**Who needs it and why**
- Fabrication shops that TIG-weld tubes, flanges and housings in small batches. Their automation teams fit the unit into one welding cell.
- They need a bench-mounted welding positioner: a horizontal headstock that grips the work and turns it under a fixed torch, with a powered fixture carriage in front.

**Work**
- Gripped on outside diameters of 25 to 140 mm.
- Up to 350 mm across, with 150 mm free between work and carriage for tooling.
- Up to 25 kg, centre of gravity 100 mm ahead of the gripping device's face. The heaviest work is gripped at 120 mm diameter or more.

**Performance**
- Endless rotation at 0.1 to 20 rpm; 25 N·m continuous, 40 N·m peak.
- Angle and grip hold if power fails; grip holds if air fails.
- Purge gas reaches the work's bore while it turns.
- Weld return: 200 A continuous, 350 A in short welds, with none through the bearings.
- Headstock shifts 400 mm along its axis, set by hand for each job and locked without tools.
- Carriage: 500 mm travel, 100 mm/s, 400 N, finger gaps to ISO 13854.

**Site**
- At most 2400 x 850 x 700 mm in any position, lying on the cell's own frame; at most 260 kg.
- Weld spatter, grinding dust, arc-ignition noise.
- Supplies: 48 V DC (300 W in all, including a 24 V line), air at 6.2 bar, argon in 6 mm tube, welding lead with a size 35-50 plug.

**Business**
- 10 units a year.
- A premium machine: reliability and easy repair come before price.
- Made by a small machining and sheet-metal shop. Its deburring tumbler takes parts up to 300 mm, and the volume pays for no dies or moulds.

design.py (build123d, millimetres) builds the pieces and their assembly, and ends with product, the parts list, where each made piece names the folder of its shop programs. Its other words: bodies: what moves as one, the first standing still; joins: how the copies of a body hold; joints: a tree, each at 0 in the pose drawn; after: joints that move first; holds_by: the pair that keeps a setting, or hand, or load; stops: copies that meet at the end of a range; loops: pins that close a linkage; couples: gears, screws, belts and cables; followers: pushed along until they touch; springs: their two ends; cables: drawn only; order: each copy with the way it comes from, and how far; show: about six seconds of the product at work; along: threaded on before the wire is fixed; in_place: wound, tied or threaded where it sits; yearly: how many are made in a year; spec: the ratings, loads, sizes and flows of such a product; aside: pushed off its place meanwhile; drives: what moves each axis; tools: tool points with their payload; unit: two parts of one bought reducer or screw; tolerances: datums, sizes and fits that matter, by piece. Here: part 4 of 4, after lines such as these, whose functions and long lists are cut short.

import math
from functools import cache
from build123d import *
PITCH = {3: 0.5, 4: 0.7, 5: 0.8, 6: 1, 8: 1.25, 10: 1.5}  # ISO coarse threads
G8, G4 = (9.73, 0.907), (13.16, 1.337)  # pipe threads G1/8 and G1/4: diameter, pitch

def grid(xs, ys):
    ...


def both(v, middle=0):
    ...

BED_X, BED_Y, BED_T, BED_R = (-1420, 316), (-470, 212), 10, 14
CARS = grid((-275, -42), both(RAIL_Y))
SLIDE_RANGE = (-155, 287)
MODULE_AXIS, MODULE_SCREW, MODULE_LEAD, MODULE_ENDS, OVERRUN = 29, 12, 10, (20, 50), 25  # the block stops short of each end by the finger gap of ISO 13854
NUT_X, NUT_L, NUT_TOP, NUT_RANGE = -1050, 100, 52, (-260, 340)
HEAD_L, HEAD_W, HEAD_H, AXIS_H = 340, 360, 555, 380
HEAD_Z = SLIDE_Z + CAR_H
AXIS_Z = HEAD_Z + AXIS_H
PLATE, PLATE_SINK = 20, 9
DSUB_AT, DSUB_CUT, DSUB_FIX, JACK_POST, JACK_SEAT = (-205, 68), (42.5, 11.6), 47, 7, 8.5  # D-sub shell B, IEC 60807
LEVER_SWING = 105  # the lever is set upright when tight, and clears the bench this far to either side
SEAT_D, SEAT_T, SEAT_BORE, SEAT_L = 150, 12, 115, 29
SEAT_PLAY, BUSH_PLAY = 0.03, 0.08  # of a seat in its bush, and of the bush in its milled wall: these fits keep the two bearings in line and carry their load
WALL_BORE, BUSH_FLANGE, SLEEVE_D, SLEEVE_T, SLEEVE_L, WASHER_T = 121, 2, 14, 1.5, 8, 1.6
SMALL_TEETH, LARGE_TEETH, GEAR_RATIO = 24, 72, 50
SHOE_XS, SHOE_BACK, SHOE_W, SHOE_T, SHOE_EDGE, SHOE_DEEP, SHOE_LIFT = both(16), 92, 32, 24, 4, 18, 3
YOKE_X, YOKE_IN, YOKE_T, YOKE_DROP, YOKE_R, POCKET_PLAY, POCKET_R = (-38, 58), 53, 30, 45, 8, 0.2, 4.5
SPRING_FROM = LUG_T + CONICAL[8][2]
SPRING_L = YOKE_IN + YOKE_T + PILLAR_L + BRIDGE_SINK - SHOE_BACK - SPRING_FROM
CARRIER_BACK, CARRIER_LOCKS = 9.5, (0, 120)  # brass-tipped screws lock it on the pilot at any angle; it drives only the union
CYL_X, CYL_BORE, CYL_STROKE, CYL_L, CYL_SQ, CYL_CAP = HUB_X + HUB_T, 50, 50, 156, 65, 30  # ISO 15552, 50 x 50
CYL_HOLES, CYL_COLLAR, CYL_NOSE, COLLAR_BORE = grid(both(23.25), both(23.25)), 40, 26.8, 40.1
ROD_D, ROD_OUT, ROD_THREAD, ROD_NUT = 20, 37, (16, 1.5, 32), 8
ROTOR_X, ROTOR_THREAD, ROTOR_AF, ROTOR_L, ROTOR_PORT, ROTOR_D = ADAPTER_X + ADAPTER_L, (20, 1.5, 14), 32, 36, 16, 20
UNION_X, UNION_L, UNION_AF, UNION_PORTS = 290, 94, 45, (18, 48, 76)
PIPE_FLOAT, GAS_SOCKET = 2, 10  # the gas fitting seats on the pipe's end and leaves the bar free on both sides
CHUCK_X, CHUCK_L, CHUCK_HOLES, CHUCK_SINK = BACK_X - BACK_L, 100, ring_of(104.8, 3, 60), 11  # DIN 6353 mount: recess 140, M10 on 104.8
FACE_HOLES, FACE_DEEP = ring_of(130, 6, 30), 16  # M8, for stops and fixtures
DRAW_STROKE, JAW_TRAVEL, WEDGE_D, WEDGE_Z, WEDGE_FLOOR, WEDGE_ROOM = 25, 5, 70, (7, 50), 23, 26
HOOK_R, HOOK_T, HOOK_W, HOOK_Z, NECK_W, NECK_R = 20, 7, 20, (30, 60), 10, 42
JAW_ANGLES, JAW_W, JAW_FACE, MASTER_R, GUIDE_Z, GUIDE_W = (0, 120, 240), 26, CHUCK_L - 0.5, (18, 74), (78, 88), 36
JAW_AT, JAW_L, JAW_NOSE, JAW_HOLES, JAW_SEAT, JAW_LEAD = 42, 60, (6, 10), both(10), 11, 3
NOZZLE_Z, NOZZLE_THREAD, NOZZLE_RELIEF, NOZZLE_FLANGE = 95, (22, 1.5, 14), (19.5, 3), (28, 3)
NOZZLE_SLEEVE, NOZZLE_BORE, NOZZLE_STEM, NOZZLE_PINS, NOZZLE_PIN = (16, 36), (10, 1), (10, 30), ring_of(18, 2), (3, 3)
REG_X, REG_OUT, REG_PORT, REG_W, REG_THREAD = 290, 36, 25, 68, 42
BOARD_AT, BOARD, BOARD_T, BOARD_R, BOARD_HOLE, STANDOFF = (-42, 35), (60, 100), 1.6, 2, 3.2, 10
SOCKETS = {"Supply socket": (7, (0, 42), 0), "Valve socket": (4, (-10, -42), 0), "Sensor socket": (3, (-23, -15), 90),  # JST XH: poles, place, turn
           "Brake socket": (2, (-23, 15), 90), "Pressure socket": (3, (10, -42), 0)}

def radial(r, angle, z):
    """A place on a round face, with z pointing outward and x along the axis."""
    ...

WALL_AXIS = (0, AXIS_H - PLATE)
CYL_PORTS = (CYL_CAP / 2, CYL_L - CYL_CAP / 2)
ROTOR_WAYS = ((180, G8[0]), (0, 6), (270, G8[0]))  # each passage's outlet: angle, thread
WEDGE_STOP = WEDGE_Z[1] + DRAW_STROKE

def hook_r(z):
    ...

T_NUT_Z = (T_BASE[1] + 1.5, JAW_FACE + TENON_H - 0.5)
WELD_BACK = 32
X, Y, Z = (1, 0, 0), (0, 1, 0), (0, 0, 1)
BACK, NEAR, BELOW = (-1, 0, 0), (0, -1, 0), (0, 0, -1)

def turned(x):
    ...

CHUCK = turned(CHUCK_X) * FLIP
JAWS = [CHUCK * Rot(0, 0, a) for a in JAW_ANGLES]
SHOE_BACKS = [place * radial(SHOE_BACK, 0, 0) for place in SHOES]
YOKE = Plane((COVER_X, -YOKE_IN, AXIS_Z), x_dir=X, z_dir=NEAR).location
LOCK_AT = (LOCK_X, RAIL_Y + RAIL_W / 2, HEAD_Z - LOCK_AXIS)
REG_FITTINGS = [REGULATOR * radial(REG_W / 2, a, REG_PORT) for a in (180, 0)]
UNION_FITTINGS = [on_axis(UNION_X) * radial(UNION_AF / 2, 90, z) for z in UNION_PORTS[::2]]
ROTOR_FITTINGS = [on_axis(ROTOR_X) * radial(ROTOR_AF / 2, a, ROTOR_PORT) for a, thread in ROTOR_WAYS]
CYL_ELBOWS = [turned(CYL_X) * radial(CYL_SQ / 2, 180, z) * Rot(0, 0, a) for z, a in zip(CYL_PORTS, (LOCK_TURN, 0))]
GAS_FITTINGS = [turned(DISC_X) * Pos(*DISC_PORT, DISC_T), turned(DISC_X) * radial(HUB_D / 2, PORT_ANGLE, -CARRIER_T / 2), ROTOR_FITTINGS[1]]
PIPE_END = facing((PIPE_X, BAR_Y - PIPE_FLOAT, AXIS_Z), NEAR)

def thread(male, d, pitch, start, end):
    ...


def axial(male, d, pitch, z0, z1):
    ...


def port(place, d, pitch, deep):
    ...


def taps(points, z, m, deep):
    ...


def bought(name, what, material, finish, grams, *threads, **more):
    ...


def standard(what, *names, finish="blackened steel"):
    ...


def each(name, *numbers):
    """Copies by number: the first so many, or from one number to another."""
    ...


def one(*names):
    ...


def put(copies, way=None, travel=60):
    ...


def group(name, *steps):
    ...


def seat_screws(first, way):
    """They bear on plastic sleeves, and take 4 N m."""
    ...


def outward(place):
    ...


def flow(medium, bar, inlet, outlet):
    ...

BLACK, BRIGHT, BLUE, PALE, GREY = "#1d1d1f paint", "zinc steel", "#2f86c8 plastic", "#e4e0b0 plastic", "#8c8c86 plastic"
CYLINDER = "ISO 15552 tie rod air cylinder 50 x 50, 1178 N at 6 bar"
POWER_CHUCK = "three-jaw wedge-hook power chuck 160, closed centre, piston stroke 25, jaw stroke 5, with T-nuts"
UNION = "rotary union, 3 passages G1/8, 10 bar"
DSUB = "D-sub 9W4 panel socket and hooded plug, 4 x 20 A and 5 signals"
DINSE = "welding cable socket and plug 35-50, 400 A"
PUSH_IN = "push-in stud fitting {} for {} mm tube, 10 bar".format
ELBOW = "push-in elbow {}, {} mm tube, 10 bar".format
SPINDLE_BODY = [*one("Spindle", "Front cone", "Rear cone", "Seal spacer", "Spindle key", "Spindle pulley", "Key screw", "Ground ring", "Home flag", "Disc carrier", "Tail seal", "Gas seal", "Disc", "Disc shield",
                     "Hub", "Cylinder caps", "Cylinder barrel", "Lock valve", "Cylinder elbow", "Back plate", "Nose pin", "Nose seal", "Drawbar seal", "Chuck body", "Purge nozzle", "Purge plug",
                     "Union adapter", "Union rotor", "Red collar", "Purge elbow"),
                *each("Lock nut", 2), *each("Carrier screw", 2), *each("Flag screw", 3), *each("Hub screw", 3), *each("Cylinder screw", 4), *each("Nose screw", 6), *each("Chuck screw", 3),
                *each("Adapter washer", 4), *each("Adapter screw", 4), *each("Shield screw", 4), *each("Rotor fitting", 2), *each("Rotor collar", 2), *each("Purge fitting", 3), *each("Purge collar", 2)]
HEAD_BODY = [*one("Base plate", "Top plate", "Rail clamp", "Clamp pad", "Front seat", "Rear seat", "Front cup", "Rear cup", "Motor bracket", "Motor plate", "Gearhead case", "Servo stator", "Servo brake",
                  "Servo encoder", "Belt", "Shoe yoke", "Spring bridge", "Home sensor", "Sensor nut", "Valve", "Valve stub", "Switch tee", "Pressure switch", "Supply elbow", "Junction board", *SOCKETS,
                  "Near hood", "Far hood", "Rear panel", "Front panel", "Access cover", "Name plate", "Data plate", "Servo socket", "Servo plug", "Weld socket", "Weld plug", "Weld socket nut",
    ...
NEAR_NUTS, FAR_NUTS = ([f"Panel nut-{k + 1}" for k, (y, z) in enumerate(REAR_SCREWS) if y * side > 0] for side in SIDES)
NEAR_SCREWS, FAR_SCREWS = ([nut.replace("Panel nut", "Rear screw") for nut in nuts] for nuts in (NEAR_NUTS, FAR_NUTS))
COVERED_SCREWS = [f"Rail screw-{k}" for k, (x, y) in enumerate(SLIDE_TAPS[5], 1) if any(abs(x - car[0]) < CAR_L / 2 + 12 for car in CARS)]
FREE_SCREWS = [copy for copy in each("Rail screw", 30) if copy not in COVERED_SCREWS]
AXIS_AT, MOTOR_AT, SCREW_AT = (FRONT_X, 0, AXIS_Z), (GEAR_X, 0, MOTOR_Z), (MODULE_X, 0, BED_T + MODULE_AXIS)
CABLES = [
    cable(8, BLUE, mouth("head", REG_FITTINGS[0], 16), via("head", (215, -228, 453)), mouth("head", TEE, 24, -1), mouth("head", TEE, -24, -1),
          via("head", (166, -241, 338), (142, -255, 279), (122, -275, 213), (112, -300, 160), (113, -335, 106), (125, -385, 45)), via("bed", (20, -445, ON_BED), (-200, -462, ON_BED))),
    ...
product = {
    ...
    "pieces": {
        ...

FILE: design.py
        **bought("Lock valve", "pilot-operated check valve G1/4, 6 mm tube, 4 mm pilot tube, 10 bar", "brass", "nickel", 45, axial(True, *G4, 0, -7)),
        **bought("Purge elbow", ELBOW("M6", 4), "brass", "nickel", 7, axial(True, 6, 1, 0, -5)),
        **bought("Standoff", "brass board pillar M3 x 10, male and female", "brass", "brass", 2, axial(True, 3, 0.5, 0, -6), axial(False, 3, 0.5, STANDOFF, STANDOFF - 7)),
        **{key: value for name, (poles, at, turn) in SOCKETS.items() for key, value in bought(name, f"JST XH header and plug, {poles} poles, 3 A", "PA6", "white plastic", 1).items()},
        **bought("Servo socket", DSUB, "steel", "nickel", 20, *[thread(True, 3, 0.5, (x, 0, 0), (x, 0, -7)) for x in both(DSUB_FIX / 2)],
                 *taps(grid(both(DSUB_FIX / 2), (0,)), JACK_POST, 3, JACK_POST - 1)),
        **bought("Servo plug", DSUB, "zinc", "#77746a paint", 70),
        **bought("Weld socket", DINSE, "brass", "black plastic", 75, axial(True, 22, 1.5, 0, -16), axial(False, 10, 1.5, -WELD_BACK, 14 - WELD_BACK)),
        **bought("Weld plug", DINSE, "brass", "black rubber", 130),
        **bought("Weld socket nut", "insulating panel nut M22 x 1.5", "PA6", "black plastic", 3, axial(False, 22, 1.5, 0, 6)),
        **bought("Gland", "nylon cable gland M16 x 1.5 for 4 to 8 mm cable", "PA6", "black plastic", 7, axial(True, 16, 1.5, 0, -8)),
        **bought("Gland nut", "gland lock nut M16 x 1.5, nylon", "PA6", "black plastic", 1.3, axial(False, 16, 1.5, 0, 5)),
        **bought("Cylinder caps", CYLINDER, "aluminium", "#8d8e8c paint", 760, *taps(CYL_HOLES, 16, 8, 16), *taps(CYL_HOLES, CYL_L, 8, 16), *[port(radial(CYL_SQ / 2, 180, z), *G4, 10) for z in CYL_PORTS]),
        **bought("Cylinder barrel", CYLINDER, "aluminium", "anodised aluminium", 110),
        **bought("Piston rod", CYLINDER, "chromed steel C45", "chrome", 490, axial(True, *ROD_THREAD[:2], -ROD_OUT, -ROD_OUT - ROD_THREAD[2])),
        **bought("Chuck body", POWER_CHUCK, "steel", "ground steel", 10500, *taps(FACE_HOLES, CHUCK_L, 8, FACE_DEEP), axial(False, *NOZZLE_THREAD[:2], NOZZLE_Z, WEDGE_STOP)),
        **bought("Chuck wedge", POWER_CHUCK, "steel", "ground steel", 950),
        **bought("Master jaw", POWER_CHUCK, "steel", "ground steel", 280),
        **bought("Jaw nut", POWER_CHUCK, "steel", "blackened steel", 60, *taps(grid(JAW_HOLES, (0,)), T_NUT_Z[1], 8, T_NUT_Z[1] - T_NUT_Z[0])),
        **bought("Top jaw", "hardened reversible stepped top jaw for a 160 power chuck, toothed, serration 1.5 x 60", "steel", "blackened steel", 260),
        **bought("Purge plug", "silicone taper plug 16 to 23 mm, bored", "silicone", "#c8552b plastic", 7),
        **bought("Union rotor", UNION, "stainless steel", "stainless steel", 450, axial(True, *ROTOR_THREAD[:2], 0, -ROTOR_THREAD[2]),
                 *[port(radial(ROTOR_AF / 2, a, ROTOR_PORT), *(G8 if d > 6 else (6, 1)), 7) for a, d in ROTOR_WAYS]),
        **bought("Union body", UNION, "aluminium", "#b9b4a6 paint", 370, *[port(radial(UNION_AF / 2, 90, z), *G8, 8) for z in UNION_PORTS]),
        **bought("Union bearing", UNION, "bearing steel 100Cr6", "ground steel", 18),
        **bought("Union seal", UNION, "rubber NBR", "black rubber", 0.3),
        **bought("Union fitting", PUSH_IN("G1/8", 8), "brass", "brass", 14, axial(True, *G8, 0, -6)),
        **bought("Union collar", PUSH_IN("G1/8", 8), "POM", "white plastic", 0.4),
        **bought("Rotor fitting", PUSH_IN("G1/8", 6), "brass", "brass", 10, axial(True, *G8, 0, -6)),
        **bought("Rotor collar", PUSH_IN("G1/8", 6), "POM", "white plastic", 0.3),
        **bought("Purge fitting", PUSH_IN("M6", 4), "brass", "nickel", 8, axial(True, 6, 1, 0, -5)),
        **bought("Purge collar", PUSH_IN("M6", 4), "POM", "grey plastic", 0.2),
        **bought("Red collar", PUSH_IN("M6", 4), "POM", "#c0504d plastic", 0.2),
        **bought("Regulator fitting", PUSH_IN("G1/4", 8), "brass", "brass", 22, axial(True, *G4, 0, -7)),
        **bought("Regulator collar", PUSH_IN("G1/4", 8), "POM", "white plastic", 0.4),
        **bought("Gas fitting", PUSH_IN("G1/8 female", 6), "brass", "#3c3a38 paint", 16, axial(False, *G8, 0, GAS_SOCKET)),
        **bought("Regulator", "air pressure regulator G1/4, 0.3 to 10 bar, with locking knob", "zinc", BLACK, 480, axial(True, REG_THREAD, 1.5, 0, -15),
                 *[port(radial(REG_W / 2, a, REG_PORT), *G4, 10) for a in (0, 180)], *[port(radial(24, a, REG_PORT), *G8, 8) for a in (90, 270)]),
        **bought("Regulator nut", "panel nut M42 x 1.5", "POM", "black plastic", 6, axial(False, REG_THREAD, 1.5, 0, 11)),
        **bought("Gauge", "pressure gauge 50, back entry G1/8, 10 bar", "steel", "#2c2c2e paint", 85, axial(True, *G8, 0, -7)),
        **bought("Port plug", "socket plug G1/8", "steel", "blackened steel", 3, axial(True, *G8, 0, -7)),
        **bought("Tee", "push-in reducing tee, 8 mm tube with a 6 mm branch, 10 bar", "PBT", "black plastic", 12),
        **bought("Coupling", "in-line push-in check coupling, 6 mm tube, 10 bar", "brass", "nickel", 28),
        **bought("Carrier screw", "set screw with brass tip M6 x 12, socket 3", "steel", "blackened steel", 1.8, axial(True, 6, 1, 1.4, 12)),
        **standard("ORING 40x2.5", "Gas seal", finish="black rubber"),
        **standard("ORING 46x2", "Nose seal", "Tail seal", finish="black rubber"),
        **standard("ORING 25x2.5", "Drawbar seal", finish="black rubber"),
        **standard("ORING 7.5x1.5", "Spigot seal", finish="black rubber"),
        **standard("ISO4762 M3x6", "Board screw", "Jack screw", finish=BRIGHT),
        **standard("ISO4762 M4x10", "Vane screw", "Clip screw"),
        **standard("ISO4762 M4x16", "Flag screw"),
        **standard("ISO4762 M4x20", "Valve screw"),
        **standard("ISO4762 M5x8", "Bar screw"),
        **standard("ISO4762 M5x10", "Regulator screw"),
        **standard("ISO4762 M5x16", "Carriage screw", "Gearhead screw"),
        **standard("ISO4762 M5x20", "Rail screw"),
        **standard("ISO4762 M6x12", "Module screw"),
        **standard("ISO4762 M6x16", "Tension screw"),
        **standard("ISO4762 M6x20", "Clamp screw"),
        **standard("ISO4762 M6x30", "Seat screw", "Nose screw"),
        **standard("ISO4762 M6x40", "Hub screw", finish=BRIGHT),
        **standard("ISO4762 M6x80", "Bridge screw"),
        **standard("ISO4762 M8x20", "Slide screw", "Fixture screw", "Bracket screw", "Cylinder screw", "Jaw screw", "Shoe screw", finish=BRIGHT),
        **standard("ISO4762 M8x25", "Wall screw", "Top screw", "Adapter screw"),
        **standard("ISO4762 M8x30", "Yoke screw"),
        **standard("ISO4762 M10x20", "Lug screw", finish=BRIGHT),
        **standard("ISO4762 M10x45", "Block screw", finish=BRIGHT),
        **standard("ISO4762 M10x100", "Chuck screw"),
        **standard("ISO7380 M4x8", "Rear screw", "Cover screw", "Shield screw"),
        **standard("ISO7380 M4x10", "Hood screw"),
        **standard("ISO7380 M4x12", "Front screw"),
        **standard("ISO4026 M5x6", "Pulley screw"),
        **standard("ISO4026 M8x8", "Key screw"),
        **standard("ISO4032 M3", "Socket nut", finish=BRIGHT),
        **standard("ISO4035 M12x1", "Sensor nut", finish="nickel"),
        **standard("ISO4035 M16x1.5", "Rod nut", finish=BRIGHT),
        **standard("ISO7089 M6", "Tension washer", "Seat washer", finish=BRIGHT),
        **standard("ISO7089 M8", "Adapter washer", finish=BRIGHT),
        **standard("ISO2338 6x16", "Datum pin", "Nose pin", finish="ground steel"),
        **standard("ISO2338 8x30", "Dowel", finish="ground steel"),
        **standard("CLINCH M4", "Panel nut", "Cover nut", finish=BRIGHT),
        **standard("CLINCH M5", "Bar nut", finish=BRIGHT),
    },
    "bodies": {
        "bed": one("Bench plate"),
        "head": HEAD_BODY,
        "lever": one("Clamp lever"),
        "spindle": SPINDLE_BODY,
        "gear output": one("Gearhead output", "Motor key", "Motor pulley", "Pulley screw"),
        "servo rotor": one("Servo rotor"),
        "drawbar": one("Piston rod", "Rod nut", "Drawbar", "Chuck wedge", "Draw screw", "Spigot seal"),
        **{f"jaw {k}": [f"Master jaw-{k}", f"Jaw nut-{k}", f"Top jaw-{k}", *each("Jaw screw", 2 * k - 1, 2 * k)] for k in (1, 2, 3)},
        **{f"shoe {k}": [f"{name}-{k}" for name in ("Shoe", "Shoe lug", "Shoe washer", "Shoe screw")] for k in (1, 2)},
        "fixture": [*one("Module block", "Fixture plate", "Limit vane"), *each("Fixture screw", 4), *each("Vane screw", 2)],
        "ball screw": one("Module ball screw", "Stepper rotor"),
    },
    "joins": [
        *[[dowel, f"Bearing wall-{k}", "press"] for k in (1, 2) for dowel in each("Dowel", 2 * k - 1, 2 * k)], *[[pin, "Base plate-1", "press"] for pin in each("Datum pin", 11, 12)],
        *[[pin, "Bench plate-1", "press"] for pin in each("Datum pin", 4)], *[[pin, "Slide plate-1", "press"] for pin in each("Datum pin", 5, 10)],
        ["Nose pin-1", "Spindle-1", "press"], ["Ground ring-1", "Spindle-1", "press"], ["Purge plug-1", "Purge nozzle-1", "press"],
        ["Front cup-1", "Front seat-1", "press"], ["Rear cup-1", "Rear seat-1", "press"], ["Front cone-1", "Spindle-1", "press"],
        ["Shaft seal-1", "Front seat-1", "press"], ["Shaft seal-2", "Rear seat-1", "press"],
        *[[nut, "Near hood-1", "press"] for nut in (*NEAR_NUTS, *each("Cover nut", 6), *each("Bar nut", 2))],
        *[[nut, "Far hood-1", "press"] for nut in FAR_NUTS],
        *[[plate, "Near hood-1", "glue"] for plate in (*one("Name plate", "Data plate"), *each("Socket label", 2))],
        *[[socket, "Junction board-1", "solder"] for socket in one(*SOCKETS)],
    ],
    "joints": [
        {"name": "rail lock", "type": "screw", "on": "head", "moves": "lever", "at": LOCK_AT, "axis": Y, "pitch": PITCH[8], "range": [0, LEVER_SWING]},
        {"name": "head slide", "type": "slide", "on": "bed", "moves": "head", "at": (CARS[0][0], 0, HEAD_Z), "axis": X, "range": SLIDE_RANGE, "after": {"rail lock": 90},
         "holds_by": ["Clamp pad-1", "Rail-2"]},
        {"name": "spindle", "type": "hinge", "on": "head", "moves": "spindle", "at": AXIS_AT, "axis": X},
        {"name": "gear output", "type": "hinge", "on": "head", "moves": "gear output", "at": MOTOR_AT, "axis": X},
        {"name": "servo rotor", "type": "hinge", "on": "head", "moves": "servo rotor", "at": MOTOR_AT, "axis": X},
        {"name": "clamp", "type": "slide", "on": "spindle", "moves": "drawbar", "at": (CYL_X, 0, AXIS_Z), "axis": BACK, "range": [0, DRAW_STROKE]},
        *[{"name": f"jaw {k}", "type": "slide", "on": "spindle", "moves": f"jaw {k}", "at": (jaw * Pos(JAW_AT, 0, GUIDE_Z[1])).position, "axis": Plane(jaw).x_dir, "range": [0, JAW_TRAVEL]}
          for k, jaw in enumerate(JAWS, 1)],
        *[{"name": f"shoe {k}", "type": "slide", "on": "head", "moves": f"shoe {k}", "at": (YOKE * Pos(x, 0, YOKE_T / 2)).position, "axis": NEAR, "range": [0, SHOE_LIFT]}  # a shoe also follows 4 mm of wear
          for k, x in enumerate(SHOE_XS, 1)],
        {"name": "fixture slide", "type": "slide", "on": "bed", "moves": "fixture", "at": (NUT_X, 0, BED_T + MODULE_AXIS), "axis": X, "range": NUT_RANGE},
        {"name": "ball screw", "type": "hinge", "on": "bed", "moves": "ball screw", "at": SCREW_AT, "axis": X},
    ],
    "stops": [
        {"joint": "head slide", "at": SLIDE_RANGE[0], "between": ["Front panel-1", "End block-1"]},
        {"joint": "head slide", "at": SLIDE_RANGE[1], "between": ["Rear panel-1", "End block-2"]},
        {"joint": "clamp", "at": 0, "between": ["Piston rod-1", "Cylinder caps-1"]},
        {"joint": "clamp", "at": DRAW_STROKE, "between": ["Chuck wedge-1", "Chuck body-1"]},
    ],
    "loops": [{"type": "slot", "between": [f"jaw {k}", "drawbar"], "at": (jaw * Pos(hook_r(HOOK_Z[0] + 3), 0, HOOK_Z[0] + 3)).position, "axis": Plane(jaw).y_dir,
               "along": (Plane(jaw).z_dir * DRAW_STROKE - Plane(jaw).x_dir * JAW_TRAVEL).normalized()} for k, jaw in enumerate(JAWS, 1)],
    "couples": [
        {"follows": "gear output", "drive": "spindle", "between": ["Motor pulley-1", "Spindle pulley-1"], "belt": "Belt-1", "ratio": LARGE_TEETH / SMALL_TEETH},
        {"follows": "servo rotor", "drive": "gear output", "ratio": GEAR_RATIO, "between": ["Servo rotor-1", "Gearhead output-1"], "unit": True},
        {"follows": "ball screw", "drive": "fixture slide", "ratio": -360 / MODULE_LEAD, "between": ["Module ball screw-1", "Module block-1"], "unit": True},
    ],
    "followers": [{"joint": f"shoe {k}", "between": [f"Shoe-{k}", "Ground ring-1"], "toward": -1} for k in (1, 2)],
    "springs": [{"copy": f"Shoe spring-{k}", "from": [f"shoe {k}", (back * Pos(0, 0, SPRING_FROM)).position], "to": ["head", (back * Pos(0, 0, SPRING_FROM + SPRING_L)).position]}
                for k, back in enumerate(SHOE_BACKS, 1)],
    "drives": [
        {"joint": "spindle", "by": ["Servo stator-1", "Servo rotor-1"], "rated": 25, "peak": 40, "speed": 120, "brake": True},  # 3 A give 43 N m, and 750 N in the belt; the brake holds 48 N m
        {"joint": "clamp", "by": ["Cylinder caps-1", "Piston rod-1"], "rated": 990, "peak": 1178, "speed": 50},
        {"joint": "fixture slide", "by": ["Stepper stator-1", "Stepper rotor-1"], "rated": 400, "peak": 650, "speed": 100},
    ],
    "tools": [{"on": "Chuck body-1", "at": (CHUCK_X - CHUCK_L - 100, 0, AXIS_Z), "payload_kg": 25}],
    "tolerances": {
        "Bearing wall": {"features": [{"at": (*WALL_AXIS, PLATE / 2), "size": "JS9"}]},
        "Seat bush": {"features": [{"at": (0, 0, -PLATE / 2), "d": d, "size": fit} for d, fit in ((SEAT_BORE, "JS7"), (WALL_BORE - BUSH_PLAY, "js7"))]},
        **{seat: {"features": [{"at": (0, 0, -PLATE / 2), "d": SEAT_BORE - SEAT_PLAY, "size": "js7"}]} for seat in ("Front seat", "Rear seat")},
    },
    "cables": CABLES,
    "order": [  # screws on the turning parts take thread locker, and pipe threads sealant
        put("Bench plate-1"), put(each("Datum pin", 4), Z, 30), put("Slide plate-1", Z), put(each("Slide screw", 6), Z), put(each("Datum pin", 5, 10), Z, 30),
        put(["Rail-1", "Carriage-1", "Carriage-3"], Z), put(["Rail-2", "Carriage-2", "Carriage-4"], Z), put(FREE_SCREWS, Z),
        {**put(COVERED_SCREWS, Z), "aside": {copy: [-120, 0, 0] for copy in each("Carriage", 4)}},
        put(each("End block", 3), Z), put(each("Block screw", 3), Z, 80),
        put([*one("Module rail", "Module ball screw", "Module block", "Stepper stator", "Stepper rotor"), *each("Limit sensor", 2)], Z, 80), put(each("Module screw", 4), Z),
        put("Fixture plate-1", Z), put(each("Fixture screw", 4), Z), put("Limit vane-1", NEAR, 20), put(each("Vane screw", 2), NEAR, 20),
        # The clamp is set on its rail finger-tight, with a feeler strip for its fixed jaw's gap, and screwed to the head last; then the strip is drawn out
        group("rail clamp", put("Rail clamp-1"), put("Clamp pad-1", BELOW, 30), put("Clamp lever-1", Y)), put("@rail clamp", Z),
        group("front wall", put("Bearing wall-1"), put(each("Dowel", 2), BELOW, 30)),
        group("rear wall", put("Bearing wall-2"), put(each("Dowel", 3, 4), BELOW, 30), put("Seat bush-2", X), put("Rear seat-1", X), *seat_screws(7, X), put("Rear cup-1", X),
              put(each("Lead clip", 2), BACK, 20), put(each("Clip screw", 2), BACK, 20)),
        group("front bearing", put("Front seat-1"), put("Front cup-1", BACK), put("Seat bush-1", X)),
        group("spindle", put("Spindle-1"), put("Nose pin-1", BACK, 30), put("Front cone-1", X, 350), put("@front bearing", X, 360), put("Spindle key-1", Plane(turned(0)).x_dir, 30),
              put("Spindle pulley-1", X, 300), put("Key screw-1", Plane(turned(0)).x_dir, 40), put("Ground ring-1", X, 220), put("Home flag-1", X, 140), put(each("Flag screw", 3), X, 30)),
        group("drive", put("Motor plate-1"), put(one("Gearhead case", "Gearhead output", "Servo stator", "Servo rotor", "Servo brake", "Servo encoder"), X),
              put(each("Gearhead screw", 4), BACK), put("Motor key-1", Z, 20), put("Motor pulley-1", BACK), put("Pulley screw-1", Z, 30)),
        *[group(f"shoe {k}", put(f"Shoe-{k}"), *[put(f"{name}-{k}", NEAR, 30) for name in ("Shoe lug", "Shoe washer", "Shoe screw")]) for k in (1, 2)],
        group("valve", put("Valve-1"), put("Switch tee-1", X, 20), put("Valve stub-1", X, 20), put("Pressure switch-1", Z, 20), put(each("Valve elbow", 2), X, 20), put("Supply elbow-1", BACK, 20)),
        group("board", put("Junction board-1"), put(one(*SOCKETS), Z, 20)),
        # The frame is closed first. The belt hangs slack while the spindle slides through it, and is tensioned to 380 N a strand once both bearings are preloaded.
        group("head", put("Base plate-1"), put(each("Datum pin", 11, 12), Z), put("Motor bracket-1", Z), put(each("Bracket screw", 4), Z),
              put("@front wall", Z), put("@rear wall", Z), put(each("Wall screw", 8), BELOW), put("Top plate-1", Z), put(each("Top screw", 6), Z),
              put("Shoe yoke-1", NEAR, 150), put(each("Yoke screw", 2), Z), put("@drive", BACK, 320), {"put": ["Belt-1"], "in_place": "wound"},
              put("@spindle", BACK, 360), put("Rear cone-1", X, 100), put("Seal spacer-1", X, 80), *seat_screws(1, BACK), put("Lock nut-1", X), put("Lock nut-2", X),
              put("Shaft seal-1", BACK, 80), put("Shaft seal-2", X, 80), put(each("Tension washer", 4), BACK, 20), put(each("Tension screw", 4), BACK, 30),
              put("Home sensor-1", NEAR), put("Sensor nut-1", NEAR, 30), put("@shoe 1", NEAR), put("@shoe 2", NEAR), put(each("Shoe spring", 2), NEAR, 30),
              put(each("Bridge spacer", 2), NEAR, 30), put("Spring bridge-1", NEAR, 30), put(each("Bridge screw", 2), NEAR, 90),
              put("@valve", BELOW, 80), put(each("Valve screw", 2), Z, 30), put(each("Standoff", 4), Z, 20), put("@board", Z, 25), put(each("Board screw", 4), Z, 20)),
        put("@head", Z, 100), put(each("Carriage screw", 16), Z), put(each("Clamp screw", 4), Z),
        group("carrier", put("Disc carrier-1"), put("Tail seal-1", BACK, 40)),
        put("@carrier", X), *[put(f"Carrier screw-{k}", outward(turned(0) * radial(1, a, 0)), 30) for k, a in enumerate(CARRIER_LOCKS, 1)],
        put("Gas seal-1", X, 20), put(["Purge fitting-2", "Purge collar-2"], outward(GAS_FITTINGS[1]), 20),
        group("near hood", put("Near hood-1"), put(NEAR_NUTS, BACK, 10), put([*each("Cover nut", 6), *each("Bar nut", 2)], Y, 10),
              put(one("Servo socket", "Servo plug"), NEAR, 30), put(each("Jack screw", 2), NEAR, 40), put(each("Socket nut", 2), Y, 20), put(one("Weld socket", "Weld plug"), NEAR), put("Weld socket nut-1", Y),
              put("Weld lug-1", Y, 20), put("Weld lug-2", Y, 20), put("Lug washer-1", Y, 20), put("Lug screw-1", Y, 30), put([*one("Name plate", "Data plate"), *each("Socket label", 2)], NEAR, 10)),
        group("far hood", put("Far hood-1"), put(FAR_NUTS, BACK, 10), put("Gland-1", Y, 30), put("Gland nut-1", NEAR, 20)),
        {"put": ["@far hood"], "path": [(0, 15, 0), (0, 0, 600)]}, put(each("Hood screw", 4)[1::2], Z, 30), {"put": ["Rear panel-1"], "path": [(25, 0, 0), (0, 0, 600)]}, put(FAR_SCREWS, X, 30),
        group("disc", put("Disc-1"), put("Disc shield-1", BACK, 20), put(each("Shield screw", 4), BACK, 20), put("Purge elbow-1", BACK, 20), put(["Purge fitting-1", "Purge collar-1"], X, 20)),
        put("@disc", X),
        group("cylinder", put(one("Cylinder caps", "Cylinder barrel", "Piston rod")), put("Hub-1", BACK, 90), put(each("Cylinder screw", 4), BACK, 40),
              put(one("Lock valve", "Cylinder elbow"), outward(CYL_ELBOWS[0]), 20), put("Rod nut-1", BACK, 50), put("Drawbar-1", BACK, 50)),
        put("@cylinder", X, 450), put(each("Hub screw", 3), X),
        # The purge tube behind the disc is plugged in now, through the open near side
        put("@near hood", NEAR, 200), put(each("Hood screw", 4)[::2], Z, 30), put(NEAR_SCREWS, X, 30),
        put("Front panel-1", BACK, 80), put(each("Front screw", 10), BACK, 30), put("Access cover-1", NEAR, 30), put(each("Cover screw", 6), NEAR, 30),
        group("back plate", put("Back plate-1"), put("Drawbar seal-1", BACK, 20)), put("Nose seal-1", BACK), put("@back plate", BACK), put(each("Nose screw", 6), BACK),
        put([*one("Chuck body", "Chuck wedge"), *each("Master jaw", 3), *each("Jaw nut", 3)], BACK), put(each("Chuck screw", 3), BACK, 120),
        group("draw screw", put("Draw screw-1"), put("Spigot seal-1", BACK, 20)), put("@draw screw", BACK, 120), put("Purge nozzle-1", BACK), put("Purge plug-1", BACK, 40),
        put(each("Top jaw", 3), BACK, 30), put(each("Jaw screw", 6), BACK, 50),
        put("Union adapter-1", X, 30), put(each("Adapter washer", 4), X, 80), put(each("Adapter screw", 4), X, 80),
        put([*one("Union rotor", "Union body"), *each("Union bearing", 2), *each("Union seal", 4)], X, 40),
        *[put([f"Union fitting-{k}", f"Union collar-{k}"], NEAR, 20) for k in (1, 2)],
        *[put([f"Rotor fitting-{k}", f"Rotor collar-{k}"], outward(place), 20) for k, place in enumerate(ROTOR_FITTINGS[::2], 1)],
        put(["Purge fitting-3", "Red collar-1"], Z, 20), put("Gas pipe-1", NEAR, 30),
        put("Torque bar-1", NEAR, 40), put(each("Bar screw", 2), NEAR, 30), put("Gas fitting-1", NEAR, 30), put("Regulator bracket-1", NEAR, 30), put(each("Regulator screw", 2), NEAR, 30),
        group("regulator", put("Regulator-1"), put("Gauge-1", Y, 20), put("Port plug-1", NEAR, 20),
              *[put([f"Regulator fitting-{k}", f"Regulator collar-{k}"], outward(place), 20) for k, place in enumerate(REG_FITTINGS, 1)]),
        put("@regulator", Z, 80), put("Regulator nut-1", BELOW, 70),
        put(one("Tee", "Coupling", "Cable marker"), NEAR, 30),
    ],
    "show": [
        {"move": {"rail lock": 90, "clamp": DRAW_STROKE, "fixture slide": 250}, "seconds": 1.2},
        {"move": {"head slide": -100}, "seconds": 0.8},
        {"move": {"rail lock": 0, "clamp": 0}, "seconds": 1},
        {"move": {"spindle": 360}, "seconds": 3, "steady": True},
        {"move": {"rail lock": 90, "clamp": DRAW_STROKE}, "seconds": 1},
        {"move": {"head slide": 120, "fixture slide": 0}, "seconds": 1.5},
    ],
    "spec": {
        "grams": 225000,
        "size": [UNION_X + UNION_L - BED_X[0], None, HEAD_Z + HEAD_H],
        "volts": 48, "watts": 300,
        "flows": [  # between the ends of the tubes
            flow("air", 6.2, *REG_FITTINGS),
            *[flow("air", 6.2, fixed, turning) for fixed, turning in zip(UNION_FITTINGS, ROTOR_FITTINGS[::2])],
            flow("argon", 0.5, PIPE_END * Pos(0, 0, 8), GAS_FITTINGS[2]),
            flow("argon", 0.5, GAS_FITTINGS[1], CHUCK * Pos(0, 0, NOZZLE_Z + NOZZLE_STEM[1] - 13)),
        ],
        "loads": [{"on": "Chuck body-1", "newtons": 250, "way": BELOW, "at": (CHUCK_X - CHUCK_L, 0, AXIS_Z)}, {"joint": "spindle", "newton_metres": 25}],
    },
}
